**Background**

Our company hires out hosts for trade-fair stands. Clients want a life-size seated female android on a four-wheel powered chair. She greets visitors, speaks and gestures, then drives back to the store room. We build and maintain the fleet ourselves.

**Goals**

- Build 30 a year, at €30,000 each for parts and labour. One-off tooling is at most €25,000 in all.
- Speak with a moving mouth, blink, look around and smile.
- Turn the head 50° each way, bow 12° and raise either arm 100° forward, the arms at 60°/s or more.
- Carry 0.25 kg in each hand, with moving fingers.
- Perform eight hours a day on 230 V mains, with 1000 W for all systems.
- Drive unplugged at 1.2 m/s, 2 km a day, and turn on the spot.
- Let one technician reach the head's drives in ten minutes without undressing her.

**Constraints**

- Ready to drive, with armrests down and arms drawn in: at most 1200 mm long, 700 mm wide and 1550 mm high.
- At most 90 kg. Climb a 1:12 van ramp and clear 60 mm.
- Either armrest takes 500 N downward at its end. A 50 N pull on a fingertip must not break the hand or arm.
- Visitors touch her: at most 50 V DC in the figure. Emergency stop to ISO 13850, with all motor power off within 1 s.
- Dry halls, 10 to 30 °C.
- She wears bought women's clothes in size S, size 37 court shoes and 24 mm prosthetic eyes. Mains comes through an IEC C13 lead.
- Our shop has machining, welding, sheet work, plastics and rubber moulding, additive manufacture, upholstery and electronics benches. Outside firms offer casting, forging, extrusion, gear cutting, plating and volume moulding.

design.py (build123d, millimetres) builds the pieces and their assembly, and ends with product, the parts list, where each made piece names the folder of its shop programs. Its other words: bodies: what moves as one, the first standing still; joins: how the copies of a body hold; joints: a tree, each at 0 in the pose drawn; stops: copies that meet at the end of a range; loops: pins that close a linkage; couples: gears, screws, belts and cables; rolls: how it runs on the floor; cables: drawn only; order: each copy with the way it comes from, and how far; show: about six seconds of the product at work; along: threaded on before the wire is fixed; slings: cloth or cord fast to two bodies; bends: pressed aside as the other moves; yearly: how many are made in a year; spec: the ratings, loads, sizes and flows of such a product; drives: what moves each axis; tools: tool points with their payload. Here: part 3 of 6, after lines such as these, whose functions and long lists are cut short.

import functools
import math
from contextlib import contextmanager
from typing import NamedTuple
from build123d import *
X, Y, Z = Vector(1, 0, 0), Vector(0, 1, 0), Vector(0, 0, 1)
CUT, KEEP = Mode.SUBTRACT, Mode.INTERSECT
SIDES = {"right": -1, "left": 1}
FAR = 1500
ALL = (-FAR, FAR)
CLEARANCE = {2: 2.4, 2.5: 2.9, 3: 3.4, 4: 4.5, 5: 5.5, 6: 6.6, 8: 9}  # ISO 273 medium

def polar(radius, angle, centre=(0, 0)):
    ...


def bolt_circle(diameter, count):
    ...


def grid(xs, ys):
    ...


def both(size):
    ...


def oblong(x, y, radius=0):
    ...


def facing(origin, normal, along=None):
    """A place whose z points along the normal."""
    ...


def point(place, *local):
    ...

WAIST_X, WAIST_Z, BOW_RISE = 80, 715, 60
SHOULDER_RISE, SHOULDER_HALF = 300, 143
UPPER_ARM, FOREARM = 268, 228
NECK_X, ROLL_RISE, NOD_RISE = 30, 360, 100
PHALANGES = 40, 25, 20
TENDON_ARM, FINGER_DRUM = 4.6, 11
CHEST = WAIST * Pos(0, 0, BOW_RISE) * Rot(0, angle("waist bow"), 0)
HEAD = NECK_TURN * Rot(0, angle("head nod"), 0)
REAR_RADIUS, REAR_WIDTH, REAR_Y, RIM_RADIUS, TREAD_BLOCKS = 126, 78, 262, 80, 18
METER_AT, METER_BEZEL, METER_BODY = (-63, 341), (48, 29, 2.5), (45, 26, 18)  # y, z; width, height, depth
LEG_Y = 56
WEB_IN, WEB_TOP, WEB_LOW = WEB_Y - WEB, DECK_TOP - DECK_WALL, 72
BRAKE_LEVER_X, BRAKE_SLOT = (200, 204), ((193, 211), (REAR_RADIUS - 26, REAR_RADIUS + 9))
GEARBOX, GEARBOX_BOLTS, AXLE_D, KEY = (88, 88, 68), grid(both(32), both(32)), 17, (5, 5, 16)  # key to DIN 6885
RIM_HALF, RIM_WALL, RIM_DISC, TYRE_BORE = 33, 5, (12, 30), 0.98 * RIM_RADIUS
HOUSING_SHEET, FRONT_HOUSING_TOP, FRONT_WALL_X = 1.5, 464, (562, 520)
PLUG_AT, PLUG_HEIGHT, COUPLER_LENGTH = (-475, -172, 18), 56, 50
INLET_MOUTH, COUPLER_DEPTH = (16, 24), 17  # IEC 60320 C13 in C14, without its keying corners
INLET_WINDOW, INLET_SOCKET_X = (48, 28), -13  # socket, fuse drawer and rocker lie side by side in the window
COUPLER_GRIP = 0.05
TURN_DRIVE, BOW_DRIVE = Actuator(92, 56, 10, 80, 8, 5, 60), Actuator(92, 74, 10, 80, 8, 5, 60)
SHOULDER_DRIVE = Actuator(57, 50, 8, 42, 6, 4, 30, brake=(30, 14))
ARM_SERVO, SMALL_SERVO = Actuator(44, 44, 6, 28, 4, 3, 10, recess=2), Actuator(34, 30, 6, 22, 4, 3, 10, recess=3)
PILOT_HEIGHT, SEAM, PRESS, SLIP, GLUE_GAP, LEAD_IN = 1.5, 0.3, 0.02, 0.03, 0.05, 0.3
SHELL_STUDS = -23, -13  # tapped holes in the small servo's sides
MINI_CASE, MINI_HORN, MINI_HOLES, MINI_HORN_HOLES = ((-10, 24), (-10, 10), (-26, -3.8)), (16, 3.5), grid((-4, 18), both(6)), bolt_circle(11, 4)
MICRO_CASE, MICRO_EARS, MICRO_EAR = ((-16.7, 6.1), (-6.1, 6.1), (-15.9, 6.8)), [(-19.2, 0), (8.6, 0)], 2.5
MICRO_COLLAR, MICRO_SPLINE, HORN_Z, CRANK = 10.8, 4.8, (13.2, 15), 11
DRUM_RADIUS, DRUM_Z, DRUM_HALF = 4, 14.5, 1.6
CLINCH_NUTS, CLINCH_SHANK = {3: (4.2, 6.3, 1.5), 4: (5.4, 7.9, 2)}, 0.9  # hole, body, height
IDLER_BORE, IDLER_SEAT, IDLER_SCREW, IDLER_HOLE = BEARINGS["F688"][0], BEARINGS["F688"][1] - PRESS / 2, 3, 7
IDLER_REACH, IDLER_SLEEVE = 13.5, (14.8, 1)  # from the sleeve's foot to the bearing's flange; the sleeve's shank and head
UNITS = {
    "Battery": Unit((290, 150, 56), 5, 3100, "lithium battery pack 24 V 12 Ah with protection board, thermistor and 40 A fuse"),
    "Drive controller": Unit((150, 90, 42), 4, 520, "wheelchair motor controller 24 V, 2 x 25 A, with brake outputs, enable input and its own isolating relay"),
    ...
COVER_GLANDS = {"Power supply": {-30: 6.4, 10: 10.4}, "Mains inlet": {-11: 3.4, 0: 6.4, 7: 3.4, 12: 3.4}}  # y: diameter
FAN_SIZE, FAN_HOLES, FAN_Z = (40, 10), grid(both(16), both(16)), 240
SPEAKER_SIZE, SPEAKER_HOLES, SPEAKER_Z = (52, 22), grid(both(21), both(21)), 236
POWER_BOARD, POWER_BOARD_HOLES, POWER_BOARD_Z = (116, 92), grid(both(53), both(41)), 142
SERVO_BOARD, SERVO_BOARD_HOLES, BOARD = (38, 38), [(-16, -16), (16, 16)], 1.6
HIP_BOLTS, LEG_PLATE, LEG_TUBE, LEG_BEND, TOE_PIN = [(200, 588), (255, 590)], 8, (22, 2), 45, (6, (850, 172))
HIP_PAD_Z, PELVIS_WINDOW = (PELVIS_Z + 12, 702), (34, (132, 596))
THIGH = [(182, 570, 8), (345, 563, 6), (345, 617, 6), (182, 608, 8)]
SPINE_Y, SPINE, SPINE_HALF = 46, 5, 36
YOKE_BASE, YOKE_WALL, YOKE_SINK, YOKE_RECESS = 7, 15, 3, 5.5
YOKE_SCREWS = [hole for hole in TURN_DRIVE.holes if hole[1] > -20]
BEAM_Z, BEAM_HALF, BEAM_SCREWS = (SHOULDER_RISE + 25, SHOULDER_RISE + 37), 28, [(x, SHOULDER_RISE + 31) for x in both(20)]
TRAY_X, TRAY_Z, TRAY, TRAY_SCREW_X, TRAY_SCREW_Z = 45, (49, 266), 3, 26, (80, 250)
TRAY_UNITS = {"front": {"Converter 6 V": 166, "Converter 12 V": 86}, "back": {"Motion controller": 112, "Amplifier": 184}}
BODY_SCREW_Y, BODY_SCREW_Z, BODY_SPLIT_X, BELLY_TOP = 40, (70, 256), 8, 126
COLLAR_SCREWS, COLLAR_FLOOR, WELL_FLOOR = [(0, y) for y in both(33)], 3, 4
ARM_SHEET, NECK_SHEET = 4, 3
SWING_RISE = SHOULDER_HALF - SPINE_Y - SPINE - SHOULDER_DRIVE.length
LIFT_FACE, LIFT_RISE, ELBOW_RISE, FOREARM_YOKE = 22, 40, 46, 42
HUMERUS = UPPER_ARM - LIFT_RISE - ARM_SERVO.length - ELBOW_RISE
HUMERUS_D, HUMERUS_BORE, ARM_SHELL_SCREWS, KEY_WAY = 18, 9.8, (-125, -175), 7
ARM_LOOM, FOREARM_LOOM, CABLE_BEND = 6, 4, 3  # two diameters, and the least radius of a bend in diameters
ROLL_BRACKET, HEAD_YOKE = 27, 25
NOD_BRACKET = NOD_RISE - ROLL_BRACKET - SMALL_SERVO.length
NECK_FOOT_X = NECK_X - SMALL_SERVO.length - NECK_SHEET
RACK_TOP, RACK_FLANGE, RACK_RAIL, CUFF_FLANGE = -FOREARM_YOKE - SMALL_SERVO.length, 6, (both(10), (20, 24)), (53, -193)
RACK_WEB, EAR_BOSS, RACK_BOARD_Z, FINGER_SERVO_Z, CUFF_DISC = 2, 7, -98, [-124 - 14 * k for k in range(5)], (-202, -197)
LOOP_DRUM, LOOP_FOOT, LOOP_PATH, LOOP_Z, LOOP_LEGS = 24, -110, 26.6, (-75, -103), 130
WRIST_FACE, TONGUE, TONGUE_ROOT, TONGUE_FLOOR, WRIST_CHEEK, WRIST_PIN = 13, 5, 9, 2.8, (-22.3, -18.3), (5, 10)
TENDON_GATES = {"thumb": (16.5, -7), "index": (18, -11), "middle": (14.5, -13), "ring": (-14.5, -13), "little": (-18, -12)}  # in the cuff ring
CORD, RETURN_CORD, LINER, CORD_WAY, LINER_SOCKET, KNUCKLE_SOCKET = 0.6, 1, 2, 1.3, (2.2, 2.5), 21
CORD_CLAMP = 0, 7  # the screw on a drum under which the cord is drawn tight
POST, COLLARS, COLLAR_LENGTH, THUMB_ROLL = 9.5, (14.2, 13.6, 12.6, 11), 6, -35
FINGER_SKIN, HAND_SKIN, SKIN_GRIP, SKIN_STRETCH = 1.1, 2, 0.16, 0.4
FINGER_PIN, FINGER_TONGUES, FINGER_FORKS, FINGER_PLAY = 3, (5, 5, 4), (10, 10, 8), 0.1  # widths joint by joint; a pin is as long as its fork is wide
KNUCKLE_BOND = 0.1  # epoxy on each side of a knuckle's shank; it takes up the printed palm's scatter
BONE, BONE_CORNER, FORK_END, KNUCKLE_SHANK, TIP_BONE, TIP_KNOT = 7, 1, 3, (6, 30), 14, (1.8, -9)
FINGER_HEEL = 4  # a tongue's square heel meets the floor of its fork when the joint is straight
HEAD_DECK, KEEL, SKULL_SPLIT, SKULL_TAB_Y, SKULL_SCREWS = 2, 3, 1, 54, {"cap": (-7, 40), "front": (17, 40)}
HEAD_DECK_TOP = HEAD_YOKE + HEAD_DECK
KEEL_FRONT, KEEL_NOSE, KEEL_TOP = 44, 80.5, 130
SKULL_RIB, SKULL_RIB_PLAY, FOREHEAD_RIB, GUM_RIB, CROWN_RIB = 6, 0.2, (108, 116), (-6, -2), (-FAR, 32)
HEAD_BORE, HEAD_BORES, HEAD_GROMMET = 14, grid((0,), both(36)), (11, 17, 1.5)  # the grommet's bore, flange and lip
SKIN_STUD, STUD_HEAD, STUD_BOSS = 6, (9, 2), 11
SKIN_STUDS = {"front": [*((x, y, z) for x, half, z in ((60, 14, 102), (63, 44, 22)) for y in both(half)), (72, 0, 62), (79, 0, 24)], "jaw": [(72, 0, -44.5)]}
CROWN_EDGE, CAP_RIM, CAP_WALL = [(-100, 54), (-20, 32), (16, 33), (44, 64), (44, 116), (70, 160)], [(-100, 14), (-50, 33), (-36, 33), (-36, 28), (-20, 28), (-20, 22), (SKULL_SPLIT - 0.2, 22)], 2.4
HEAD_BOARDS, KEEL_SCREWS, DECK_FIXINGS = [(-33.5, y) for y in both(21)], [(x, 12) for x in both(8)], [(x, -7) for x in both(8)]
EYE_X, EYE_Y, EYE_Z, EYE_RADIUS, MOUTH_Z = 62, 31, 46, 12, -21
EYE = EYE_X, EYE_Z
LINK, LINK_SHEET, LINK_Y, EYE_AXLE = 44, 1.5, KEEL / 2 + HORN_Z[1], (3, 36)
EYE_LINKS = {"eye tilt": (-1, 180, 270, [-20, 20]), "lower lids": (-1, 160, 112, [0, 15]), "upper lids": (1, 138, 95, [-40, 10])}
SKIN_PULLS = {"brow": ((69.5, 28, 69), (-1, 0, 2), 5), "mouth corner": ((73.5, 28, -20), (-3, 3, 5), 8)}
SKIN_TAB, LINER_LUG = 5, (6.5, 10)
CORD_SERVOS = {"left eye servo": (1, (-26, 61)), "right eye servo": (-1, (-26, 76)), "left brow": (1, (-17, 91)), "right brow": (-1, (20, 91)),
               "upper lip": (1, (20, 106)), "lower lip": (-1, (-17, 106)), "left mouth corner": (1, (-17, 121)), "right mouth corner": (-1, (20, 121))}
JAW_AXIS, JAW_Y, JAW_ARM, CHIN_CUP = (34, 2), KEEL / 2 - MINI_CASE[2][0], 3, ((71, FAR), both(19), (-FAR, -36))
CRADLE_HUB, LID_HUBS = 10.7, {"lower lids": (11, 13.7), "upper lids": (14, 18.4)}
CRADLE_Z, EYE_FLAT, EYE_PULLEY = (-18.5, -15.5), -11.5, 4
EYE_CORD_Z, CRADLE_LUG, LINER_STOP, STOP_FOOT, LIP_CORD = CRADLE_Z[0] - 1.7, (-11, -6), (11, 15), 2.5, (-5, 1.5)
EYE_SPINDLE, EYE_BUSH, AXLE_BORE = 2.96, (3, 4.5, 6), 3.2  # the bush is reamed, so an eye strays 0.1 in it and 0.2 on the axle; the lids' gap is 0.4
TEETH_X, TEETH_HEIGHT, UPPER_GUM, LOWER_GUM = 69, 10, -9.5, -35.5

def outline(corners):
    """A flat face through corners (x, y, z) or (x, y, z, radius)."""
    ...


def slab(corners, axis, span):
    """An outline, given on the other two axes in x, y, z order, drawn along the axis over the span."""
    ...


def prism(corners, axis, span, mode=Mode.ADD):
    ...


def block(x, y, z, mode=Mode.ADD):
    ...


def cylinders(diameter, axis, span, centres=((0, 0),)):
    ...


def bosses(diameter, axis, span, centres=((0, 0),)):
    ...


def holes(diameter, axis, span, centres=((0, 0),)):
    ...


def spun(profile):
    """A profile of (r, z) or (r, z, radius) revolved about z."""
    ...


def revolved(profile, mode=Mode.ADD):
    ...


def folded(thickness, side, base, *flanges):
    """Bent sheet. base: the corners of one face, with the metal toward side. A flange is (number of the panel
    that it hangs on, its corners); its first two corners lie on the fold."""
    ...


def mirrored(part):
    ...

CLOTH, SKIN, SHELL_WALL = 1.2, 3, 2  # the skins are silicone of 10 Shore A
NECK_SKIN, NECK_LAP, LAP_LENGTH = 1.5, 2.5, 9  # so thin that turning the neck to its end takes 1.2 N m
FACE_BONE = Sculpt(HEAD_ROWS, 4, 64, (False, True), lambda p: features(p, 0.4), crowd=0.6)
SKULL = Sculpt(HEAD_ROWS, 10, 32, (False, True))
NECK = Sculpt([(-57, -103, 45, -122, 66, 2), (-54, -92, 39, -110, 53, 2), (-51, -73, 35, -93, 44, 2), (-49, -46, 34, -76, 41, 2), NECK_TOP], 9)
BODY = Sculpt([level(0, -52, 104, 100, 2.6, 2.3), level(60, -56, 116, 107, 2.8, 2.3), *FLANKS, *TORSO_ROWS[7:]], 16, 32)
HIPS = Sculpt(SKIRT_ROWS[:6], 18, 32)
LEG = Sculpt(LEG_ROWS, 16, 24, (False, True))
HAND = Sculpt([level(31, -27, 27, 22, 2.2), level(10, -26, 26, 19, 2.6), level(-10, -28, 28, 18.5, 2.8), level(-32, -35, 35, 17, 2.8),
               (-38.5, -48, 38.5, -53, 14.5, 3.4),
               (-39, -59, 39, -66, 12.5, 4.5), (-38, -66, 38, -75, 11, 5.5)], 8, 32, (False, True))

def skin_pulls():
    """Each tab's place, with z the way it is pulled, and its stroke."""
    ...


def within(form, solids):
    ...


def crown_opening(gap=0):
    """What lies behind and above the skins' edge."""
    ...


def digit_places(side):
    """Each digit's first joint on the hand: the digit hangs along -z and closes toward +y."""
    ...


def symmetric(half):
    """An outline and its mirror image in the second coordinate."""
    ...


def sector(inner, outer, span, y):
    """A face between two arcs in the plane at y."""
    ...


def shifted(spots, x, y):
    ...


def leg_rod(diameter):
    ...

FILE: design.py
def make_leg_tube():
    """One bent tube from hip to foot: 100 N sideways at the foot put 110 MPa in it."""
    with BuildPart() as tube:
        add(leg_rod(LEG_TUBE[0]))
        add(leg_rod(LEG_TUBE[0] - 2 * LEG_TUBE[1]), mode=CUT)
    return tube.part


def recess(corners, face, floor):
    """A hollow along y whose walls open by 4 degrees from its floor to the face."""
    return Solid.extrude_taper(outline([(c[0], floor, *c[1:]) for c in (corners if floor > face else corners[::-1])]), Y * (face - floor), -4)


def leg_bones():
    """The room that the plate and the tube take in the foam."""
    with BuildPart() as room:
        add([leg_rod(LEG_TUBE[0] + GLUE_GAP), *(recess(THIGH, 0, s * LEG_PLATE) for s in both(1))])
    return room.part


@functools.cache
def make_leg_foam_right():
    with BuildPart() as foam:
        add(LEG.right_half(SKIN))
        add(leg_bones(), mode=CUT)
    return foam.part


def make_leg_foam_left():
    return mirrored(make_leg_foam_right())


def wells(way, heights):
    """Hollow screw bosses that reach in from a body shell to its tray."""
    face, spots = way * TRAY_X, grid(both(BODY_SCREW_Y), heights)
    for post in cylinders(14, "x", (face, way * 300), spots):
        add(post.intersect(BODY.solid(CLOTH + 1)).solids())
    holes(9.5, "x", (face + way * WELL_FLOOR, way * 300), spots)
    holes(CLEARANCE[3], "x", (face, way * 300), spots)


def hip_joint_room(s):
    """The room that the thigh plate and its bolt heads take in a hip pad."""
    return recess(oblong((THIGH[0][0] - 4, 300), (THIGH[1][1], THIGH[2][1]), 8), s * LEG_Y, s * (LEG_Y + 2 * LEG_PLATE))


@functools.cache
def make_right_hip_pad():
    with BuildPart() as pad:
        add(HIPS.right_half(CLOTH))
        block(ALL, (-FAR, -LEG_Y), HIP_PAD_Z, KEEP)
        add(hip_joint_room(-1), mode=CUT)
    return pad.part


def make_left_hip_pad():
    return mirrored(make_right_hip_pad())


YOKE_FACE = SPINE_Y - BOW_DRIVE.length


def make_waist_yoke():
    half, back = TURN_DRIVE.diameter / 2, YOKE_FACE - YOKE_WALL
    with BuildPart() as yoke:
        block(both(half), (back, half), (0, YOKE_BASE))
        prism([(-half, 0), (half, 0), (half, BOW_RISE + half, half), (-half, BOW_RISE + half, half)], "y", (back, YOKE_FACE))
        holes(TURN_DRIVE.pilot, "z", (0, PILOT_HEIGHT + 0.5))
        holes(CLEARANCE[5], "z", (0, YOKE_BASE), YOKE_SCREWS)
        holes(CLEARANCE[5], "y", (back, YOKE_FACE), shifted(BOW_DRIVE.holes, 0, BOW_RISE))
        holes(10.5, "y", (back, back + YOKE_SINK), shifted(BOW_DRIVE.holes, 0, BOW_RISE))
        holes(IDLER_SCREW, "y", (back, YOKE_FACE), [(0, BOW_RISE)])
        holes(IDLER_BORE, "y", (back, back + YOKE_RECESS), [(0, BOW_RISE)])
    return yoke.part


def reamed(diameter, mouth, depth):
    """A reamed hole with a lead-in; the mouth's z points out of the metal."""
    radius = diameter / 2
    add(mouth * spun([(0, 0), (radius + LEAD_IN, 0), (radius, -LEAD_IN), (radius, -depth), (0, -depth)]), mode=CUT)


def make_spine_plate(side):
    half = BOW_DRIVE.diameter / 2 + 2
    with BuildPart() as plate:
        prism([(-SPINE_HALF, 0), (SPINE_HALF, 0), (SPINE_HALF, BEAM_Z[1] + 2, 8), (-SPINE_HALF, BEAM_Z[1] + 2, 8)], "y", both(SPINE / 2))
        bosses(2 * half, "y", both(SPINE / 2))
        if side == "left":
            holes(BOW_DRIVE.pilot + 0.2, "y", ALL)
            holes(CLEARANCE[5], "y", ALL, BOW_DRIVE.holes)
        else:
            reamed(IDLER_SEAT, facing((0, -SPINE / 2, 0), -Y), SPINE)
        holes(CLEARANCE[4], "y", ALL, shifted(SHOULDER_DRIVE.holes, 0, SHOULDER_RISE))
        holes(CLEARANCE[5], "y", ALL, BEAM_SCREWS)
        holes(4, "y", ALL, grid(both(TRAY_SCREW_X), TRAY_SCREW_Z))
        holes(SHOULDER_DRIVE.brake[0] + 0.2, "y", ALL, [(0, SHOULDER_RISE)])
        for z in ((70, 155), (170, 255)):
            prism(oblong(both(15), z, 12), "y", ALL, CUT)
    return plate.part


def make_shoulder_beam():
    with BuildPart() as beam:
        block(both(BEAM_HALF), both(SPINE_Y), BEAM_Z)
        holes(3, "z", ALL, shifted(SMALL_SERVO.holes, NECK_FOOT_X, 0) + COLLAR_SCREWS)
        for s in both(1):
            prism(oblong(both(14), sorted((s * 18, s * 27)), 4), "z", ALL, CUT)  # cable ways
            holes(5, "y", (s * SPINE_Y, s * (SPINE_Y - 12)), BEAM_SCREWS)
    return beam.part


def on_tray(tray, z, inside=True):
    """A place on a tray's web, with x pointing up."""
    way = 1 if tray == "front" else -1
    return facing((way * (TRAY_X - TRAY * inside), 0, z), X * (-way if inside else way), Z)


def make_tray(tray):
    way = 1 if tray == "front" else -1
    x, half, (low, top) = way * TRAY_X, SPINE_Y + SPINE + TRAY, TRAY_Z

    def pattern(spots, z):
        return [(y, z + up) for up, y in spots]

    with BuildPart() as sheet:
        folded(TRAY, X * -way, [(x, y, z) for y, z, _ in oblong(both(half), TRAY_Z)],
               *((0, [(x, y, low), (x, y, top), (way * 19, y, top, 4), (way * 19, y, low, 4)]) for y in both(half)))
        holes(CLEARANCE[4], "y", ALL, grid((way * TRAY_SCREW_X,), TRAY_SCREW_Z))
        holes(3, "x", ALL, grid(both(BODY_SCREW_Y), BODY_SCREW_Z))
        for name, z in TRAY_UNITS[tray].items():
            holes(CLEARANCE[3], "x", ALL, pattern(UNITS[name].holes, z))
        if tray == "front":
            holes(3, "x", ALL, pattern(POWER_BOARD_HOLES, POWER_BOARD_Z))
            holes(CLEARANCE[3], "x", ALL, pattern(SPEAKER_HOLES, SPEAKER_Z))
        else:
            holes(3, "x", ALL, pattern(FAN_HOLES, FAN_Z))
            holes(FAN_SIZE[0] - 4, "x", ALL, [(0, FAN_Z)])
    return sheet.part


@functools.cache
def body_shell():
    with BuildPart() as shell:
        add(BODY.shell(SHELL_WALL, CLOTH))
        for s in SIDES.values():  # room for the shoulders
            loft([outline([(x + math.copysign(flare, x), s * y, SHOULDER_RISE + z) for x, y in ((-22, 70), (30, 70), (90, 140), (-110, 140))])
                  for z, flare in ((-50, 0), (40, 28))], mode=CUT)
        prism([(-100, 328), (10, 315), (30, 284), (120, 322), (120, 400), (-100, 400)], "y", ALL, CUT)
    return shell.part


def make_chest_shell():
    with BuildPart() as shell:
        add(body_shell())
        block((BODY_SPLIT_X + 0.3, FAR), ALL, (BELLY_TOP + 1, FAR), KEEP)
        wells(1, BODY_SCREW_Z[1:])
        holes(5, "x", (80, 200), shifted(bolt_circle(24, 6) + [(0, 0)], 0, SPEAKER_Z))
    return shell.part


def make_belly_shell():
    with BuildPart() as shell:
        add(body_shell())
        block((BODY_SPLIT_X + 0.3, FAR), ALL, (26, BELLY_TOP), KEEP)
        wells(1, BODY_SCREW_Z[:1])
        holes(10, "x", (60, 200), grid((-18, 0, 18), (88, 106)))  # air inlets
    return shell.part


def make_torso_back():
    with BuildPart() as shell:
        add(body_shell())
        block((-FAR, BODY_SPLIT_X - 0.3), ALL, (60, FAR), KEEP)
        wells(-1, BODY_SCREW_Z)
        holes(8, "x", (-200, -50), shifted(bolt_circle(26, 6), 0, FAN_Z))
    return shell.part


# ---------------------------------------------------------------- arms and neck


def make_bracket(sheet, base, leg, reach, rise, base_bore=0, leg_bore=0):
    """An angle that joins two drives: one about z under its base, one about y at height rise on its leg, whose inside is at y = reach."""
    half, y = max(base.diameter, leg.diameter) // 2, reach + sheet
    with BuildPart() as bracket:
        folded(sheet, Z, [(-half, y, 0), (half, y, 0), (half, -half, 0, half), (-half, -half, 0, half)],
               (0, [(-half, y, 0), (half, y, 0), (half, y, rise + half, half), (-half, y, rise + half, half)]))
        holes(CLEARANCE[base.thread], "z", (0, sheet), base.holes)
        holes(CLEARANCE[leg.thread], "y", (reach, y), shifted(leg.holes, 0, rise))
        if base_bore:
            holes(base_bore, "z", (0, sheet))
        if leg_bore:
            holes(leg_bore, "y", (reach, y), [(0, rise)])
    return bracket.part


def make_swing_bracket():
    return make_bracket(ARM_SHEET, SHOULDER_DRIVE, SHOULDER_DRIVE, SHOULDER_DRIVE.length - LIFT_FACE, SWING_RISE, SHOULDER_DRIVE.pilot + 0.2,
                        SHOULDER_DRIVE.brake[0] + 0.2)


def make_lift_bracket():
    return make_bracket(ARM_SHEET, ARM_SERVO, SHOULDER_DRIVE, LIFT_FACE, LIFT_RISE, 12, SHOULDER_DRIVE.pilot + 0.2)


def make_elbow_bracket():
    return make_bracket(ARM_SHEET, ARM_SERVO, ARM_SERVO, ARM_SERVO.length / 2, ELBOW_RISE, 10, IDLER_BORE)


def make_neck_foot():
    return make_bracket(NECK_SHEET, SMALL_SERVO, SMALL_SERVO, SMALL_SERVO.length / 2, ROLL_RISE - BEAM_Z[1])


def make_roll_bracket():
    return make_bracket(NECK_SHEET, SMALL_SERVO, SMALL_SERVO, SMALL_SERVO.length / 2, ROLL_BRACKET, 0, SMALL_SERVO.pilot)


def make_nod_bracket():
    return make_bracket(NECK_SHEET, SMALL_SERVO, SMALL_SERVO, SMALL_SERVO.length / 2, NOD_BRACKET, SMALL_SERVO.pilot, IDLER_BORE)


def fork(sheet, servo, half, reach):
    """A U about y: one leg on the servo's output, the other on the idler bearing; the base's outside is at z = reach."""
    near, far, way = -servo.length / 2 - sheet, servo.length / 2 - servo.recess + IDLER_REACH, math.copysign(1, reach)
    folded(sheet, Z * -way, [(x, y, reach) for x, y, _ in oblong(both(half), (near, far))],
           *((0, [(-half, y, reach), (half, y, reach), (half, y, -way * half, half), (-half, y, -way * half, half)]) for y in (near, far)))
    holes(CLEARANCE[servo.thread], "y", (near, 0), servo.holes)
    holes(servo.pilot, "y", (near, 0))
    reamed(IDLER_SEAT, facing((0, far, 0), Y), sheet)


def make_forearm_yoke():
    with BuildPart() as yoke:
        fork(ARM_SHEET, ARM_SERVO, 19, -FOREARM_YOKE)
        holes(CLEARANCE[3], "z", ALL, SMALL_SERVO.holes)
    return yoke.part


def make_head_yoke():
    with BuildPart() as yoke:
        fork(NECK_SHEET, SMALL_SERVO, 16, HEAD_YOKE)
        holes(3, "z", ALL, KEEL_SCREWS + DECK_FIXINGS)
    return yoke.part


def make_idler_sleeve():
    bore, journal, (length, head) = IDLER_SCREW / 2 + 0.1, IDLER_BORE / 2 - 0.01, IDLER_SLEEVE
    with BuildPart() as sleeve:
        revolved([(bore, 0), (journal - 0.4, 0), (journal, 0.4), (journal, length), (5, length), (5, length + head), (bore, length + head)])
    return sleeve.part


HUMERUS_TOP, HUMERUS_CLOCK = -LIFT_RISE - ARM_SERVO.length, 45
HUMERUS_SCREWS = [tuple(point(Rot(0, 0, HUMERUS_CLOCK), *hole))[:2] for hole in ARM_SERVO.holes]


def make_humerus():
    shaft, seat, bore = HUMERUS_D / 2, ARM_SERVO.pilot / 2, HUMERUS_BORE / 2
    with BuildPart() as bone:
        revolved([(bore, -ARM_SHEET), (seat, -ARM_SHEET), (seat, 0), (19, 0), (19, -ARM_SHEET), (shaft, -ARM_SHEET), (shaft, 6 - HUMERUS),
                  (19, 6 - HUMERUS), (19, -HUMERUS), (bore, -HUMERUS)])
        holes(CLEARANCE[3], "z", (0, -ARM_SHEET), HUMERUS_SCREWS)
        holes(KEY_WAY, "z", (6 - HUMERUS, -HUMERUS), HUMERUS_SCREWS)  # ways for the upper screws and the key
        holes(3, "z", (6 - HUMERUS, -HUMERUS), ARM_SERVO.holes)
        holes(3, "y", ALL, [(0, z - HUMERUS_TOP) for z in ARM_SHELL_SCREWS])
    return bone.part


def half_shell(profile, core, screws):
    """Half of a round limb shell, with screw bosses that sit on a round core."""
    with BuildPart() as shell:
        revolved(profile + [(radius - SHELL_WALL, z) for radius, z in profile[::-1]])
        spots = [(0, z) for z in screws]
        for post in cylinders(11, "y", (0, 60), spots):
            add(post.intersect(spun([(0, profile[0][1]), *((radius - 1, z) for radius, z in profile), (0, profile[-1][1])])).solids())
        holes(core, "z", ALL)
        holes(7, "y", (core / 2 + WELL_FLOOR, 60), spots)
        holes(CLEARANCE[3], "y", (0, 60), spots)
        block(ALL, (0.2, FAR), ALL, KEEP)
    return shell.part


def make_upper_arm_shell():
    return half_shell([(33, -76), (39.8, -102), (39.7, -124), (35, -160), (30, -192)], HUMERUS_D, ARM_SHELL_SCREWS)


FOREARM_SHELL_SCREWS = [RACK_TOP - z for z in SHELL_STUDS]


def cleat(z, inner, outer):
    """Two ribs on the +y side, between which one leg of the forearm's loom is pressed."""
    for way in both(1):
        block(both(3), (inner, outer), (z + way * (FOREARM_LOOM / 2 - 0.1), z + way * (FOREARM_LOOM / 2 + SHELL_WALL)))


def make_forearm_shell():
    with BuildPart() as shell:
        add(half_shell([(26.5, -43), (31, -68), (33.6, -135), (31.6, -180), (30.3, -190)], SMALL_SERVO.diameter, FOREARM_SHELL_SCREWS))
        cleat(LOOP_Z[0], LOOP_DRUM + 0.8, 30)
    return shell.part


def finger_servo_places():
    """Five servos through the rack's web, their drums on alternate sides."""
    middle = sum(MICRO_CASE[0]) / 2
    return {name: facing((way * RACK_WEB, 0, z), X * way, Y) * Pos(-middle, 0, 0)
            for name, z, way in zip(("middle", "ring", "index", "little", "thumb"), FINGER_SERVO_Z, (1, -1, 1, -1, 1))}


def micro_window(place, pilot, depth):
    (x0, x1), (y0, y1), _ = MICRO_CASE
    add([place * slab(oblong((x0 - 0.2, x1 + 0.2), (y0 - 0.2, y1 + 0.2)), "z", (-depth, 0)),
         *(place * hole for hole in cylinders(pilot, "z", (-depth, 0), MICRO_EARS))], mode=CUT)


RACK_BOARD = facing((-RACK_WEB - 3, 0, RACK_BOARD_Z), -X, Z)
WRIST_SERVO, WRIST_LEAD = facing((WRIST_FACE, 0, 0), X, Z), (-14, 13)

def make_forearm_rack():
    board_screws = [tuple(point(RACK_BOARD, *hole))[1:] for hole in SERVO_BOARD_HOLES]
    servo_screws, root, cuff = [(y, up - FOREARM) for up, y in MINI_HOLES], CUFF_DISC[0], (CUFF_DISC[0], CUFF_FLANGE[1])
    with BuildSketch() as bay:
        Circle(LOOP_DRUM - SHELL_WALL)
        Rectangle(FAR, 2 * RACK_RAIL[1][0], mode=KEEP)
    with BuildPart() as rack:
        add(Pos(0, 0, -FOREARM) * HAND.solid(HAND_SKIN - SKIN_STRETCH))  # the cuff ring that the hand's skin grips
        block(ALL, ALL, CUFF_DISC, KEEP)
        bosses(2 * LOOP_DRUM - 1, "z", (RACK_TOP, RACK_TOP - RACK_FLANGE))
        bosses(CUFF_FLANGE[0], "z", (CUFF_DISC[1], CUFF_FLANGE[1]))
        block(both(RACK_WEB), both(RACK_RAIL[1][0]), (CUFF_DISC[1], RACK_TOP))
        for s in both(1):  # 50 N sideways on a fingertip put 27 MPa in these rails and 105 MPa in the tongue
            block(RACK_RAIL[0], sorted(s * y for y in RACK_RAIL[1]), (CUFF_DISC[1], LOOP_FOOT))
        with BuildSketch(Plane.XY.offset(LOOP_FOOT)):  # the drum that the loom rolls on, with the rails rounded off to it
            Circle(LOOP_DRUM)
            add(bay.sketch, mode=CUT)
            with Locations((RACK_RAIL[0][0], 0)):
                Rectangle(FAR, FAR, align=(Align.MAX, Align.CENTER), mode=CUT)
        extrude(amount=RACK_TOP - LOOP_FOOT)
        cleat(LOOP_Z[1], LOOP_DRUM - 1, LOOP_PATH + FOREARM_LOOM / 2)
        prism([(-WRIST_FACE - depth, *rest) for depth, *rest in ((0, root), (TONGUE_ROOT, root), (TONGUE_ROOT, root - 10, 4), (TONGUE, root - 16, 4),
                                                                 (TONGUE, -FOREARM - 8), (0, -FOREARM - 8))], "y", MINI_CASE[1])
        bosses(5.5, "x", (-RACK_WEB - 3, 0), board_screws)
        holes(2, "x", both(10), board_screws)
        holes(CLEARANCE[3], "z", (RACK_TOP, RACK_TOP - RACK_FLANGE), SMALL_SERVO.holes)
        holes(KEY_WAY, "z", (RACK_TOP - WELL_FLOOR, RACK_TOP - RACK_FLANGE), SMALL_SERVO.holes)
        holes(SMALL_SERVO.pilot + 0.2, "z", (RACK_TOP, RACK_TOP - PILOT_HEIGHT - 0.5))
        holes(CLEARANCE[2], "x", ALL, servo_screws)
        holes(4.2, "x", (-FAR, -WRIST_FACE - TONGUE_FLOOR), servo_screws)
        holes(WRIST_PIN[0] + GLUE_GAP, "x", ALL, [(0, -FOREARM)])
        holes(KEY_WAY, "z", cuff, SMALL_SERVO.holes)
        holes(LINER + 0.4, "z", cuff, TENDON_GATES.values())
        holes(4, "z", cuff, [WRIST_LEAD])
        for place in finger_servo_places().values():
            add([place * boss for boss in cylinders(5.5, "z", (-EAR_BOSS, 0), MICRO_EARS)])
            micro_window(place, 2, EAR_BOSS)
    return rack.part


def fork_plan(joint, shank, collar, pin):
    """Half the outline, as (z, x), of a shank that leaves its collar at one height and forks round a joint's pin at another."""
    half, slot = FINGER_FORKS[joint] / 2, FINGER_TONGUES[joint] / 2 + FINGER_PLAY
    return [(collar - 1.5, shank / 2, 3), (collar - 4, half, 1), (pin - FINGER_HEEL, half, 0), (pin - FINGER_HEEL, slot, 0), (pin + FINGER_HEEL, slot, BONE_CORNER)]


def phalanx_plan(joint):
    length, tongue = PHALANGES[joint], FINGER_TONGUES[joint]
    end = fork_plan(joint + 1, tongue, -(length + COLLAR_LENGTH) / 2, -length) if joint < 2 else [(-TIP_BONE, tongue / 2, BONE_CORNER)]
    return [(FINGER_HEEL, tongue / 2, BONE_CORNER), *end]


KNUCKLE_PLAN = [(KNUCKLE_SHANK[1], KNUCKLE_SHANK[0] / 2, BONE_CORNER), *fork_plan(0, KNUCKLE_SHANK[0], POST, 0)]


def bone_blank(plan, heel):
    """A finger bone without its holes. 50 N at a fingertip, sideways or backward, put 150 MPa in the shanks and 350 MPa on a heel or a pin's eye."""
    half, top, low, end = BONE / 2, plan[0][0], min(z for z, *_ in plan), FORK_END * (len(plan) > 2)
    prism([(x, z, radius) for z, x, radius in symmetric(plan)], "y", both(half))
    prism([(-half, low, end), (half, low, end), (half, top, heel), (-half, top)], "x", ALL, KEEP)


def make_knuckle():
    with BuildPart() as knuckle:
        bone_blank(KNUCKLE_PLAN, 0)
        holes(FINGER_PIN - PRESS / 2, "x", ALL)
    return knuckle.part


def bone_socket(width, span, gap=GLUE_GAP):
    return slab(oblong(both(width / 2 + gap), both(BONE / 2 + gap)), "z", span)


def tendon_ways(span):
    """Grooves along a bone's socket, for the tendon and the return cord."""
    return slab(strap((0, -TENDON_ARM), (0, TENDON_ARM), CORD_WAY), "z", span)


def make_phalanx(joint):
    with BuildPart() as link:
        bone_blank(phalanx_plan(joint), FINGER_HEEL)
        holes(FINGER_PIN + FINGER_PLAY, "x", ALL)
        if joint < 2:
            holes(FINGER_PIN - PRESS / 2, "x", ALL, [(0, -PHALANGES[joint])])
        else:
            holes(TIP_KNOT[0], "y", ALL, [(0, TIP_KNOT[1])])  # the tendon and the return cord are knotted here
    return link.part


def make_finger_collar(joint):
    """The skins of two joints meet on it, and it guides the cords."""
    span = [z - PHALANGES[joint] / 2 for z in both(COLLAR_LENGTH / 2)]
    with BuildPart() as collar:
        bosses(COLLARS[joint + 1], "z", span)
        add([bone_socket(FINGER_TONGUES[joint], span), tendon_ways(span)], mode=CUT)
    return collar.part


def make_finger_pad():
    top, tip, radius = (COLLAR_LENGTH - PHALANGES[2]) / 2, FINGER_SKIN - PHALANGES[2], COLLARS[3] / 2
    with BuildPart() as pad:
        revolved([(0, top), (radius, top), (radius, tip, radius - 0.8), (0, tip)])
        add(bone_socket(FINGER_TONGUES[2], (-TIP_BONE, top)), mode=CUT)
        holes(TIP_KNOT[0], "y", ALL, [(0, TIP_KNOT[1])])
    return pad.part


PALM_TOP = -17


@functools.cache
def make_right_palm():
    places, (shank, depth) = digit_places("right"), KNUCKLE_SHANK
    with BuildPart() as palm:
        add(HAND.solid(HAND_SKIN - SKIN_STRETCH))
        prism([(-50, PALM_TOP), (50, PALM_TOP), (50, -66), (0, -62), (-50, -55)], "y", ALL, KEEP)
        add(places["thumb"] * cylinders(18, "z", (0, PHALANGES[0] / 2 + 0.5))[0], mode=CUT)
        for name, place in places.items():  # the posts that the knuckles are bonded into
            add(place * cylinders(COLLARS[name == "thumb"], "z", (POST, depth + 2 if name == "thumb" else KNUCKLE_SOCKET))[0])
        prism([(-15, 0), (12, 0), (12, -33), (27.5, -45), (27.5, -50), (0, -49), (-26, -43), (-26, -38), (-15, -24)], "y", both(6.5), CUT)  # room for the tendons
        prism([(-12.5, PALM_TOP), (12.5, PALM_TOP), (6, -30), (-6, -30)], "x", (-13, 11), CUT)
        prism([(-9, PALM_TOP - 2), (9, PALM_TOP - 2), (9, 9, 9), (-9, 9, 9)], "x", (WRIST_FACE, WRIST_FACE + TONGUE))
        prism([(WRIST_FACE + TONGUE + out, z) for out, z in ((0, PALM_TOP - 2), (6, PALM_TOP - 2), (0, -7))], "y", both(9))  # the cheek's buttress
        holes(CLEARANCE[2], "x", ALL, MINI_HORN_HOLES)
        prism([(-10, PALM_TOP - 2), (10, PALM_TOP - 2), (6, 7, 6.5), (-6, 7, 6.5)], "x", WRIST_CHEEK)
        holes(WRIST_PIN[0] + 0.2, "x", WRIST_CHEEK)
        add(places["thumb"] * slab(oblong(both(3.5), both(6), 2), "z", (depth, 44)), mode=CUT)
        for place in places.values():
            add(place * bone_socket(shank, (0, depth + 2), KNUCKLE_BOND), mode=CUT)
            add(place * tendon_ways((0, depth + 2)), mode=CUT)
            add(place * slab(strap((0, 0), (0, TENDON_ARM), LINER_SOCKET[0]), "z", (KNUCKLE_SOCKET, depth + 2)), mode=CUT)
    return palm.part


def make_left_palm():
    return mirrored(make_right_palm())


def make_neck_collar():
    """The ring on the shoulder beam that the foot of the neck's skin is stretched over."""
    with BuildPart() as band:
        add(NECK.solid(NECK_SKIN - SKIN_STRETCH))
        prism([(-80, -96), (70, -124), (70, -117), (-80, -89)], "y", ALL, KEEP)
    with BuildPart() as collar:
        add(CHEST.inverse() * HEAD * band.part)
        prism(oblong((-10, 50), both(27), 8), "z", ALL, CUT)
        block((-FAR, 0), both(18.5), ALL, CUT)
        bosses(11, "z", (BEAM_Z[1], ROLL_RISE), COLLAR_SCREWS)
        holes(6.6, "z", (BEAM_Z[1] + COLLAR_FLOOR, FAR), COLLAR_SCREWS)
        holes(CLEARANCE[3], "z", ALL, COLLAR_SCREWS)
    return collar.part


NAPE_SCREWS = [(-36, 0), *grid((-27,), both(25))]


def make_nape_ring():
    """It hangs from the head's deck on three posts and carries the seam of the skins; it is open at the throat, which folds when she nods."""
    with BuildPart() as ring:
        add(NECK.shell(3, NECK_SKIN + NECK_LAP - SKIN_STRETCH))
        prism([(-70, -13), (18, -54), (14, -61), (-70, -22)], "y", ALL, KEEP)
        prism([(-42.5, -31), (-37, -33), (-32, HEAD_YOKE - 14), (-32, HEAD_YOKE), (-42.5, HEAD_YOKE)], "y", both(8))
        bosses(9, "z", (-40, HEAD_YOKE), NAPE_SCREWS[1:])
        holes(2.3, "z", (HEAD_YOKE - 10, HEAD_YOKE), NAPE_SCREWS)
    return ring.part


# ---------------------------------------------------------------- head


def make_head_deck():
    z = HEAD_YOKE
    with BuildPart() as deck:
        folded(HEAD_DECK, Z, [(x, y, z, r) for x, y, r in symmetric([(-53, -42, 6), (-22, -45, 0), (-14, -SKULL_TAB_Y, 0), (16, -SKULL_TAB_Y, 0)])],
               *((0, [(-14, y, z), (16, y, z), (16, y, z + 6), (24, y, z + 9, 4), (24, y, z + 21, 4), (-14, y, z + 21, 4)]) for y in both(SKULL_TAB_Y)))
        holes(CLINCH_NUTS[3][0], "y", ALL, SKULL_SCREWS.values())
        holes(CLEARANCE[3], "z", ALL, KEEL_SCREWS + DECK_FIXINGS + NAPE_SCREWS)
        holes(2, "z", ALL, [hole for centre in HEAD_BOARDS for hole in shifted(SERVO_BOARD_HOLES, *centre)])
        holes(HEAD_BORE, "z", ALL, HEAD_BORES)  # cable bores
    return deck.part


def on_keel(side, axis, turn=0):
    """A place on a face of the keel; x points along the angle turn, counted from forward toward up."""
    x, z = polar(1, turn)
    return facing((axis[0], side * KEEL / 2, axis[1]), Y * side, Vector(x, 0, z))


def face_servo_places():
    places = {name: on_keel(side, polar(LINK, way, EYE)) for name, (side, way, *_) in EYE_LINKS.items()}
    places |= {name: on_keel(side, axis) for name, (side, axis) in CORD_SERVOS.items()}
    return places


JAW_SERVO = facing((JAW_AXIS[0], JAW_Y, JAW_AXIS[1]), Y, Z)


def make_head_keel():
    y, z = -KEEL / 2, HEAD_DECK_TOP
    web = [(-14, z), (14, z), (14, z + 9), (22, z + 9, 2), (24, UPPER_GUM, 3), (KEEL_NOSE, UPPER_GUM, 1), (KEEL_NOSE, -2, 2), (KEEL_FRONT, 8, 4),
           (KEEL_FRONT, EYE_Z - 3.8, 4), (EYE_X + 3.8, EYE_Z - 3.8, 3.8), (EYE_X + 3.8, EYE_Z + 3.8, 3.8), (KEEL_FRONT, EYE_Z + 3.8, 4),
           (KEEL_FRONT, 122, 8), (36, KEEL_TOP, 4), (-43, KEEL_TOP, 4), (-51, 122, 8), (-51, 50, 4), (-14, 44, 4)]
    with BuildPart() as keel:
        folded(KEEL, Y, [(c[0], y, *c[1:]) for c in web], (0, [(-14, y, z), (14, y, z), (14, 20, z, 3), (-14, 20, z, 3)]))
        holes(CLEARANCE[3], "z", ALL, KEEL_SCREWS)
        holes(EYE_AXLE[0] - PRESS, "y", ALL, [EYE])
        holes(2, "y", ALL, [JAW_AXIS])
        holes(CLEARANCE[2], "y", ALL, [(JAW_AXIS[0] + across, JAW_AXIS[1] + up) for up, across in MINI_HOLES])
        for place in face_servo_places().values():
            micro_window(place, 2, KEEL + 1)
    return keel.part


def strap(a, b, width):
    """An outline with round ends about two points."""
    turn = math.degrees(math.atan2(b[1] - a[1], b[0] - a[0]))
    return [(*polar(width / math.sqrt(2), turn + corner, end), width / 2) for end, corner in ((a, 135), (a, 225), (b, -45), (b, 45))]


def eye_crank(name, span):
    """The arm by which a link turns a part about the eyes' axle."""
    side, _, turn, _ = EYE_LINKS[name]
    pin = polar(CRANK, turn)
    prism(strap((0, 0), pin, 3.6), "y", [side * y for y in span])
    bosses(5, "y", (side * span[0], side * LINK_Y), [pin])
    holes(2 + GLUE_GAP, "y", (side * (LINK_Y - 3), side * LINK_Y), [pin])


def make_lids(name):
    (cover, bridge), hub = {"upper lids": ((20, 72), (30, 70)), "lower lids": ((-44, -20.5), (-42, -20.5))}[name], LID_HUBS[name]
    with BuildPart() as lids:
        for y in both(EYE_Y):
            shell = Pos(0, y, 0) * Rot(90, 0, 180) * Solid.make_sphere(EYE_RADIUS + 1.5).cut(Solid.make_sphere(EYE_RADIUS + 0.4))
            add(shell.intersect(Solid.extrude(sector(4.5, 20, cover, y=-60), Y * 120)).solids())
        extrude(sector(4.5, 7.5, bridge, y=-22), 44, dir=Y)
        for s in both(1):
            bosses(8, "y", (s * hub[0], s * hub[1]))
            extrude(sector(3, 5, bridge, y=s * hub[0]), hub[1] - hub[0], dir=Y * s)
            add(Pos(0, s * EYE_Y, 0) * Rot(90, 0, 180) * Solid.make_sphere(EYE_RADIUS + 0.4), mode=CUT)
        eye_crank(name, (hub[0], hub[0] + 2.5))
        holes(AXLE_BORE, "y", ALL)
    return lids.part


def make_eye_cradle():
    with BuildPart() as cradle:
        prism(oblong(both(4), both(EYE_Y + 4), 3), "z", CRADLE_Z)
        for s in both(1):
            span = s * (KEEL / 2 + 0.3), s * CRADLE_HUB
            bosses(8, "y", span)
            block(both(1.8), sorted(span), (CRADLE_Z[1], 0))
        eye_crank("eye tilt", (6, CRADLE_HUB))
        for y in both(EYE_Y):  # the liners end on the cradle, so that tilting doesn't pull the cords
            prism([(0, CRADLE_Z[0]), (0, CRADLE_Z[1]), (CRADLE_LUG[0], CRADLE_Z[1]), (CRADLE_LUG[0], EYE_CORD_Z - 2.3), (CRADLE_LUG[1], EYE_CORD_Z - 2.3),
                   (CRADLE_LUG[1], CRADLE_Z[0])], "y", (y - 6.3, y + 6.3))
            cords = [(y + side, EYE_CORD_Z) for side in both(EYE_PULLEY)]
            holes(CORD_WAY, "x", CRADLE_LUG, cords)
            holes(LINER_SOCKET[0], "x", (CRADLE_LUG[0], CRADLE_LUG[0] + LINER_SOCKET[1]), cords)
        holes(EYE_BUSH[1] + GLUE_GAP, "z", ALL, grid((0,), both(EYE_Y)))
        holes(AXLE_BORE, "y", ALL)
    return cradle.part


def make_eye_bush():
    (bore, shank, body), top = (size / 2 for size in EYE_BUSH), EYE_FLAT - 0.2
    with BuildPart() as bush:
        revolved([(bore, CRADLE_Z[0]), (shank, CRADLE_Z[0]), (shank, CRADLE_Z[1]), (body, CRADLE_Z[1]), (body, top), (bore, top)])
    return bush.part


def make_eye_spindle():
    top, rim, root = CRADLE_Z[0] - 0.2, EYE_PULLEY + 0.7, EYE_PULLEY - CORD / 2
    with BuildPart() as spindle:
        revolved([(0, top - 3), (rim, top - 3), (rim, top - 2.2), (root, top - 2.2), (root, top - 0.8), (rim, top - 0.8), (rim, top),
                  (EYE_SPINDLE / 2, top), (EYE_SPINDLE / 2, -4.3), (1.2, -4), (0, -4)])
        holes(CORD_WAY, "x", ALL, [(0, EYE_CORD_Z)])  # the middle of the cord is drawn through here and knotted
    return spindle.part


def make_liner_stop():
    """It is clamped on a servo's ear and holds the liners' ends in line with the drum."""
    (near, far), ear, cords = LINER_STOP, MICRO_CASE[0][1] + 0.2, [(y, DRUM_Z) for y in both(DRUM_RADIUS)]
    with BuildPart() as stop:
        block(LINER_STOP, both(6.3), (0, DRUM_Z + 2.5))
        block((ear, near), both(6.3), (MICRO_EAR, MICRO_EAR + STOP_FOOT))
        holes(CLEARANCE[2], "z", ALL, MICRO_EARS[1:])
        holes(CORD_WAY, "x", LINER_STOP, cords)
        holes(LINER_SOCKET[0], "x", (far - LINER_SOCKET[1], far), cords)
    return stop.part


def make_eye_link():
    with BuildPart() as link:
        prism(strap((0, 0), (LINK, 0), 5), "z", (0, LINK_SHEET))
        holes(2.1, "z", ALL, [(0, 0), (LINK, 0)])
    return link.part


def make_link_pin():
    head = LINK_SHEET + 0.4
    with BuildPart() as pin:
        revolved([(0, -1.8), (0.7, -1.8), (1, -1.5), (1, head), (1.8, head), (1.8, head + 0.8), (0, head + 0.8)])
    return pin.part


def stud_seats(name, form):
    """Bosses inside a shell, with a flat seat for each stud's head."""
    places = [facing(spot, X * spot[0]) for spot in SKIN_STUDS[name]]
    add(within(form.solid(SKIN + 1), [place * cylinders(STUD_BOSS, "z", (0, 30))[0] for place in places]))
    add([place * cylinders(SKIN_STUD, "z", (0, 30))[0] for place in places], mode=CUT)


def make_jaw():
    with BuildPart() as jaw:
        add(FACE_BONE.shell(SHELL_WALL, SKIN))
        block(*CHIN_CUP, KEEP)
        for s in both(1):
            span = s * JAW_Y, s * (JAW_Y + JAW_ARM)
            bosses(18, "y", span, [JAW_AXIS])
            prism([(JAW_AXIS[0] - 5, JAW_AXIS[1]), (42, LOWER_GUM - 4), (54, LOWER_GUM - 4), (JAW_AXIS[0] + 7, JAW_AXIS[1])], "y", span)
        prism(symmetric([(54, -16, 4), (44, -JAW_Y), (44, -JAW_Y - JAW_ARM), (58, -JAW_Y - JAW_ARM, 6), (80, -12, 10)]), "z", (LOWER_GUM - 4, LOWER_GUM))
        add(within(FACE_BONE.solid(SKIN + 1), [slab(oblong((74, 100), both(16)), "z", (LOWER_GUM - 3.5, LOWER_GUM - 1))]))
        stud_seats("jaw", FACE_BONE)
        holes(CLEARANCE[2], "y", (0, FAR), shifted(MINI_HORN_HOLES, *JAW_AXIS))
        holes(6.2, "y", (0, -FAR), [JAW_AXIS])
    return jaw.part


JAW_POST, JAW_POST_FLOOR = JAW_Y + JAW_ARM + 0.5 - KEEL / 2, 9.5


def make_jaw_post():
    with BuildPart() as post:
        revolved([(CLEARANCE[2] / 2, 0), (2.7, 0), (3, 0.3), (3, JAW_POST), (4.5, JAW_POST), (4.5, JAW_POST + 3), (2, JAW_POST + 3), (2, JAW_POST_FLOOR),
                  (CLEARANCE[2] / 2, JAW_POST_FLOOR)])
    return post.part


def make_teeth():
    with BuildPart() as teeth:
        bosses(31, "z", (0, 3))
        bosses(29, "z", (3, TEETH_HEIGHT - 2))
        holes(22, "z", (3, FAR))
        bosses(5.4, "z", (3, TEETH_HEIGHT), [polar(12.5, 22 * k + 11) for k in range(-4, 4)])
        block((-FAR, -1), ALL, ALL, CUT)
        holes(1, "x", ALL, [LIP_CORD])
    return teeth.part


def liner_lugs():
    """Where each lug begins that holds a liner's end; the skin's tab stops against it 1 mm past its stroke."""
    return {name: place * Pos(0, 0, stroke + SKIN_TAB / 2 + 1) for name, (place, stroke) in skin_pulls().items()}


def skull_bosses(form, spot):
    """Bosses inside a shell that reach the deck's tabs, with wells for the screws' heads."""
    add(within(form, [cylinders(12, "y", (s * SKULL_TAB_Y, s * 90), [spot])[0] for s in both(1)]))
    for s in both(1):
        holes(7, "y", (s * (SKULL_TAB_Y + WELL_FLOOR), s * 90), [spot])
    holes(CLEARANCE[3], "y", ALL, [spot])


def make_skull_front():
    """It backs the face down to the upper gum, and reaches a little way under the cap."""
    back = SKULL_SCREWS["front"][0] - 7
    with BuildPart() as skull:
        add(FACE_BONE.shell(SHELL_WALL, SKIN))
        prism([(back, 16), (30, -6), (FAR, -6), (FAR, 140), (53, 140), (39, 117), (39, 66), (23, 48), (back, 48)], "y", ALL, KEEP)
        holes(2 * EYE_RADIUS + 6, "x", (30, FAR), grid(both(EYE_Y), (EYE_Z,)))
        (diameter, length), lugs = LINER_LUG, liner_lugs().values()
        ribs = [cylinders(diameter - 1, "x", (x, x + 30), [(y, z)])[0] for x, y, z in (point(lug, 0, 0, length - 2) for lug in lugs)]
        add(within(FACE_BONE.solid(SKIN + 1), ribs))
        add([lug * cylinders(diameter, "z", (0, length))[0] for lug in lugs])
        add([lug * cylinders(LINER_SOCKET[0], "z", (0, length + 3))[0] for lug in lugs], mode=CUT)
        (_, y, z), _, stroke = SKIN_PULLS["brow"]
        for s in both(1):
            prism(strap((s * y, z), (s * y, z + stroke), SKIN_TAB + 2), "x", (70, FAR), CUT)
        skull_bosses(FACE_BONE.solid(SKIN + 1), SKULL_SCREWS["front"])
        rests = [slab(oblong((x + SKULL_RIB_PLAY, FAR), both(SKULL_RIB / 2)), "z", span) for x, span in ((KEEL_FRONT, FOREHEAD_RIB), (KEEL_NOSE, GUM_RIB))]
        add(within(FACE_BONE.solid(SKIN + 1), rests))
        stud_seats("front", FACE_BONE)
    return skull.part


def make_skull_cap():
    """The head's service lid. It lies bare under the wig, flush with the skins; with its two screws out it lifts straight off the servos, drums and boards."""
    lap = slab([*CAP_RIM, (CAP_RIM[-1][0], CROWN_EDGE[2][1] + 3), *shifted(CROWN_EDGE[1::-1], 0, 4)], "y", both(100))
    with BuildPart() as cap:
        add(SKULL.solid())
        add(crown_opening(SEAM), mode=KEEP)
        add(SKULL.solid(CAP_WALL).cut(lap).solids(), mode=CUT)
        add(within(SKULL.solid(SKIN), [lap]))
        add(SKULL.solid(SKIN + SHELL_WALL), mode=CUT)
        skull_bosses(SKULL.solid(1), SKULL_SCREWS["cap"])
        add(within(SKULL.solid(1), [slab(oblong(CROWN_RIB, both(SKULL_RIB / 2)), "z", (KEEL_TOP + SKULL_RIB_PLAY, FAR))]))
    return cap.part


# ---------------------------------------------------------------- bought parts


def make_actuator_case(drive):
    with BuildPart() as case:
        bosses(drive.diameter, "z", (-drive.length, -drive.output - SEAM))
        chamfer(case.edges().filter_by(GeomType.CIRCLE), 0.8)
        holes(drive.diameter / 2, "z", (-drive.output - 3, 0))
        holes(drive.thread, "z", (-drive.length, 2 * drive.thread + 2 - drive.length), drive.holes)
        if drive.recess:
            holes(IDLER_BORE, "z", (-drive.length, drive.recess - drive.length))
            holes(IDLER_SCREW, "z", (-drive.length, drive.recess + IDLER_HOLE - drive.length))
        if drive.brake:
            bosses(drive.brake[0], "z", (-drive.length - drive.brake[1], -drive.length))
            chamfer(case.edges().sort_by(Axis.Z)[0], 1)
        if drive == SMALL_SERVO:
            for s in both(1):
                holes(3, "y", (s * (drive.diameter / 2 - 5), s * drive.diameter), [(0, z) for z in SHELL_STUDS])
    return case.part


def make_actuator_output(drive):
    with BuildPart() as output:
        bosses(drive.diameter - 2, "z", (-drive.output, 0))
        bosses(drive.diameter / 2 - 0.1, "z", (-drive.output - 2.9, 0))
        if drive.pilot:
            bosses(drive.pilot - 0.04, "z", (0, PILOT_HEIGHT))
            chamfer(output.edges().sort_by(Axis.Z)[-1], 0.4)
        holes(drive.thread, "z", (-drive.output, 0), drive.holes)
    return output.part


def make_mini_servo_case():
    x, y, z = MINI_CASE
    with BuildPart() as case:
        prism(oblong(x, y, 2.5), "z", z)
        holes(8, "z", (z[1] - 3, 0))
        holes(2, "z", (z[0], z[0] + 4), MINI_HOLES)
    return case.part


def make_mini_servo_output():
    with BuildPart() as output:
        bosses(MINI_HORN[0], "z", (-MINI_HORN[1], 0))
        bosses(7.9, "z", (MINI_CASE[2][1] - 2.9, 0))
        holes(2, "z", (-MINI_HORN[1], 0), MINI_HORN_HOLES)
    return output.part


def make_micro_servo_case():
    x, y, z = MICRO_CASE
    with BuildPart() as case:
        block(x, y, z)
        block((MICRO_EARS[0][0] - 2.2, MICRO_EARS[1][0] + 2.2), y, (0, MICRO_EAR))
        bosses(11.6, "z", (z[1], MICRO_COLLAR))
        holes(MICRO_SPLINE + 0.1, "z", (MICRO_COLLAR - 3, MICRO_COLLAR))
        holes(CLEARANCE[2], "z", ALL, MICRO_EARS)
    return case.part


def make_micro_servo_horn():
    with BuildPart() as horn:
        bosses(MICRO_SPLINE, "z", (MICRO_COLLAR - 2.9, HORN_Z[1]))
        bosses(7, "z", (MICRO_COLLAR + SEAM, HORN_Z[1]))
        prism(strap((0, 0), (CRANK, 0), 5), "z", HORN_Z)
        holes(2 + GLUE_GAP, "z", ALL, [(CRANK, 0)])
        holes(2, "z", (HORN_Z[1] - 5, HORN_Z[1]))
    return horn.part


def sheave(radius):
    """The grooved rim of a cord drum."""
    return [(radius + out, DRUM_Z + z) for out, z in symmetric([(0.8, -DRUM_HALF), (0.8, -1), (-0.4, -0.6)])]


def cord_notch(radius):
    """The cord's way from the groove to its clamp screw."""
    block(both(CORD_WAY / 2), (radius - 1, FAR), (DRUM_Z, FAR), CUT)


def make_micro_servo_drum():
    shaft = MICRO_SPLINE / 2
    with BuildPart() as drum:
        revolved([(0, MICRO_COLLAR - 2.9), (shaft, MICRO_COLLAR - 2.9), (shaft, DRUM_Z - DRUM_HALF), *sheave(DRUM_RADIUS), (0, DRUM_Z + DRUM_HALF)])
        cord_notch(DRUM_RADIUS)
        holes(2, "z", (DRUM_Z + DRUM_HALF - 4.5, FAR))
    return drum.part


def make_micro_servo_spline():
    with BuildPart() as spline:
        bosses(MICRO_SPLINE, "z", (MICRO_COLLAR - 2.9, HORN_Z[1]))
        holes(2, "z", (HORN_Z[1] - 5, HORN_Z[1]))
    return spline.part


def make_finger_drum():
    foot = MICRO_COLLAR + SEAM
    with BuildPart() as drum:
        revolved([(0, foot), (3.5, foot), (3.5, DRUM_Z - DRUM_HALF), *sheave(FINGER_DRUM), (0, DRUM_Z + DRUM_HALF)])
        holes(MICRO_SPLINE, "z", (foot, HORN_Z[1]))
        holes(2.2, "z", ALL)
        cord_notch(FINGER_DRUM)
        holes(2, "z", ALL, [CORD_CLAMP])
    return drum.part


def make_gearmotor():
    """Gearbox behind z = 0, with motor and brake along x; the release lever reaches out through the chassis, under the sill."""
    length, height, depth = GEARBOX
    with BuildPart() as motor:
        prism(oblong(both(length / 2 - 4), both(height / 2 - 4), 6), "z", (-depth, 0))
        bosses(76, "x", (length / 2 - 6, 165), [(0, -46)])
        bosses(66, "x", (165, 200), [(0, -46)])
        block(BRAKE_LEVER_X, both(5), (-52, 10))
        bosses(14, "z", (10, 26), [(sum(BRAKE_LEVER_X) / 2, 0)])
        holes(20.1, "z", (-20, 0))
        holes(6, "z", (-12, 0), GEARBOX_BOLTS)
    return motor.part


AXLE_SEAT = REAR_Y - WEB_IN + RIM_DISC[0], REAR_Y - WEB_IN + RIM_DISC[1] - 0.5


def make_wheel_key():
    middle = sum(AXLE_SEAT) / 2
    with BuildPart() as key:
        prism(oblong(both(KEY[0] / 2), (middle - KEY[2] / 2, middle + KEY[2] / 2), KEY[0] / 2), "x", (AXLE_D / 2 - 3, AXLE_D / 2 - 3 + KEY[1]))
    return key.part


def make_gearmotor_shaft():
    with BuildPart() as shaft:
        bosses(20, "z", (-19.9, AXLE_SEAT[0]))
        bosses(AXLE_D - 0.03, "z", AXLE_SEAT)
        chamfer(shaft.edges().sort_by(Axis.Z)[-1], 0.5)
        holes(8, "z", (AXLE_SEAT[1] - 16, AXLE_SEAT[1]))
        add(make_wheel_key(), mode=CUT)
    return shaft.part


def make_unit(name):
    unit = UNITS[name]
    length, width, height = unit.size
    with BuildPart() as box:
        prism(oblong(both(length / 2), both(width / 2), 3), "z", (0, height))
        block((length / 2 - 10, length / 2), both(width / 3), (height / 2, height), CUT)  # terminal recess
        if unit.finish == "aluminium":
            for y in range(8 - width // 2, width // 2 - 8, 10):  # cooling grooves
                block((6 - length / 2, length / 2 - 14), (y, y + 4), (height - 2, height), CUT)
        if name == "Mains inlet":
            add(Pos(INLET_SOCKET_X, 0, 0) * slab(oblong(*(both(side / 2) for side in INLET_MOUTH), 3), "z", (0, COUPLER_DEPTH)), mode=CUT)
            block((-2, 7), both(12), (-2.5, 0))  # fuse drawer
            prism([(9, 0), (9, -3), (15.5, -3.5), (22, -7), (22, 0)], "y", both(9.5))  # rocker
        if name == "Key station":
            bosses(20, "z", (height, height + 5), grid((-18, 10), (0,)))
            prism(oblong((-27, -9), (height, height + 24), 4), "y", both(1.2))  # key
        holes(unit.thread, "z", (0, 2 * unit.thread + 2), unit.holes)
    return box.part


def make_terminal_cover(name):
    """The hood over a unit's mains terminals; the leads fill its openings."""
    (length, width, height), wall = UNITS[name].size, 1
    back, front = length / 2 - 10, length / 2 + 6
    with BuildPart() as cover:
        block((back, front), both(width / 3), (height / 2, height))
        block((back, front - wall), both(width / 3 - wall), (height / 2 + wall, height - wall), CUT)
        block((back, length / 2), both(width / 3 - wall), (0, height - wall), CUT)
        for y, diameter in COVER_GLANDS[name].items():
            holes(diameter, "z", (height - wall, height), [(length / 2 - 4, y)])
    return cover.part


def make_panel_meter():
    wide, high, deep = METER_BODY
    with BuildPart() as meter:
        prism(oblong(*(both(side / 2) for side in METER_BEZEL[:2]), 1.5), "z", (0, METER_BEZEL[2]))
        block(both(wide / 2 - 3), both(high / 2 - 3), (1, FAR), CUT)
        prism(oblong(both(wide / 2), both(high / 2), 1), "z", (-deep, 0))
        for s in both(1):  # sprung catches
            prism([(s * wide / 2, -HOUSING_SHEET), (s * (wide / 2 + 0.6), -HOUSING_SHEET), (s * wide / 2, -6)], "y", both(4))
            block(sorted((s * (wide / 2 - 2.5), s * (wide / 2 - 1))), ALL, (2 - deep, 0), CUT)
    return meter.part


def make_mains_plug():
    with BuildPart() as mains:
        revolved([(0, 19), (18, 19), (18, 36, 5), (8, 44), (5, PLUG_HEIGHT), (0, PLUG_HEIGHT)])
        bosses(4.8, "z", (0, 19), [(0, y) for y in both(9.5)])  # pins to CEE 7/7
    return mains.part


def make_mains_coupler():
    with BuildPart() as coupler:
        prism(oblong(*(both((side + COUPLER_GRIP) / 2) for side in INLET_MOUTH), 3), "z", (-COUPLER_DEPTH, 0))
        prism(oblong(both(9.5), both(13), 3), "z", (0, 32))
        revolved([(0, 32), (7, 32), (5, COUPLER_LENGTH), (0, COUPLER_LENGTH)])
    return coupler.part


def make_stop_button():
    with BuildPart() as button:
        revolved([(0, 0), (11, 0), (11, 10), (15, 10), (15, 20, 5), (0, 20)])
    return button.part


def make_fan():
    size, depth = FAN_SIZE
    with BuildPart() as fan:
        prism(oblong(both(size / 2), both(size / 2), 3), "z", (0, depth))
        holes(size - 3, "z", ALL)
        bosses(18, "z", (0, depth - 1))
        with PolarLocations(0, 7):
            add(slab([(-3, 1), (-2, 1), (3, depth - 2), (2, depth - 2)], "x", (7, size / 2 - 1)))
        holes(CLEARANCE[3], "z", ALL, FAN_HOLES)
    return fan.part


def make_speaker():
    size, depth = SPEAKER_SIZE
    with BuildPart() as speaker:
        prism(oblong(both(size / 2), both(size / 2), 5), "z", (0, depth))
        revolved([(0, depth), (22, depth), (7, depth - 6), (0, depth - 4)], CUT)
        holes(3, "z", (0, 8), SPEAKER_HOLES)
    return speaker.part


def make_board(size, spots, thread):
    with BuildPart() as board:
        block(both(size[0] / 2), both(size[1] / 2), (0, BOARD))
        holes(thread + 0.2, "z", ALL, spots)
    return board.part


def make_power_board():
    return make_board(POWER_BOARD, POWER_BOARD_HOLES, 3)


def make_servo_board():
    return make_board(SERVO_BOARD, SERVO_BOARD_HOLES, 2)


IRIS_PLANE = 10.2


def make_eyeball():
    with BuildPart() as ball:
        Sphere(EYE_RADIUS, rotation=(0, 0, 180))
        block((IRIS_PLANE, FAR), ALL, ALL, CUT)
        block(ALL, ALL, (-FAR, EYE_FLAT), CUT)
        holes(3, "z", (-FAR, -4))
    return ball.part
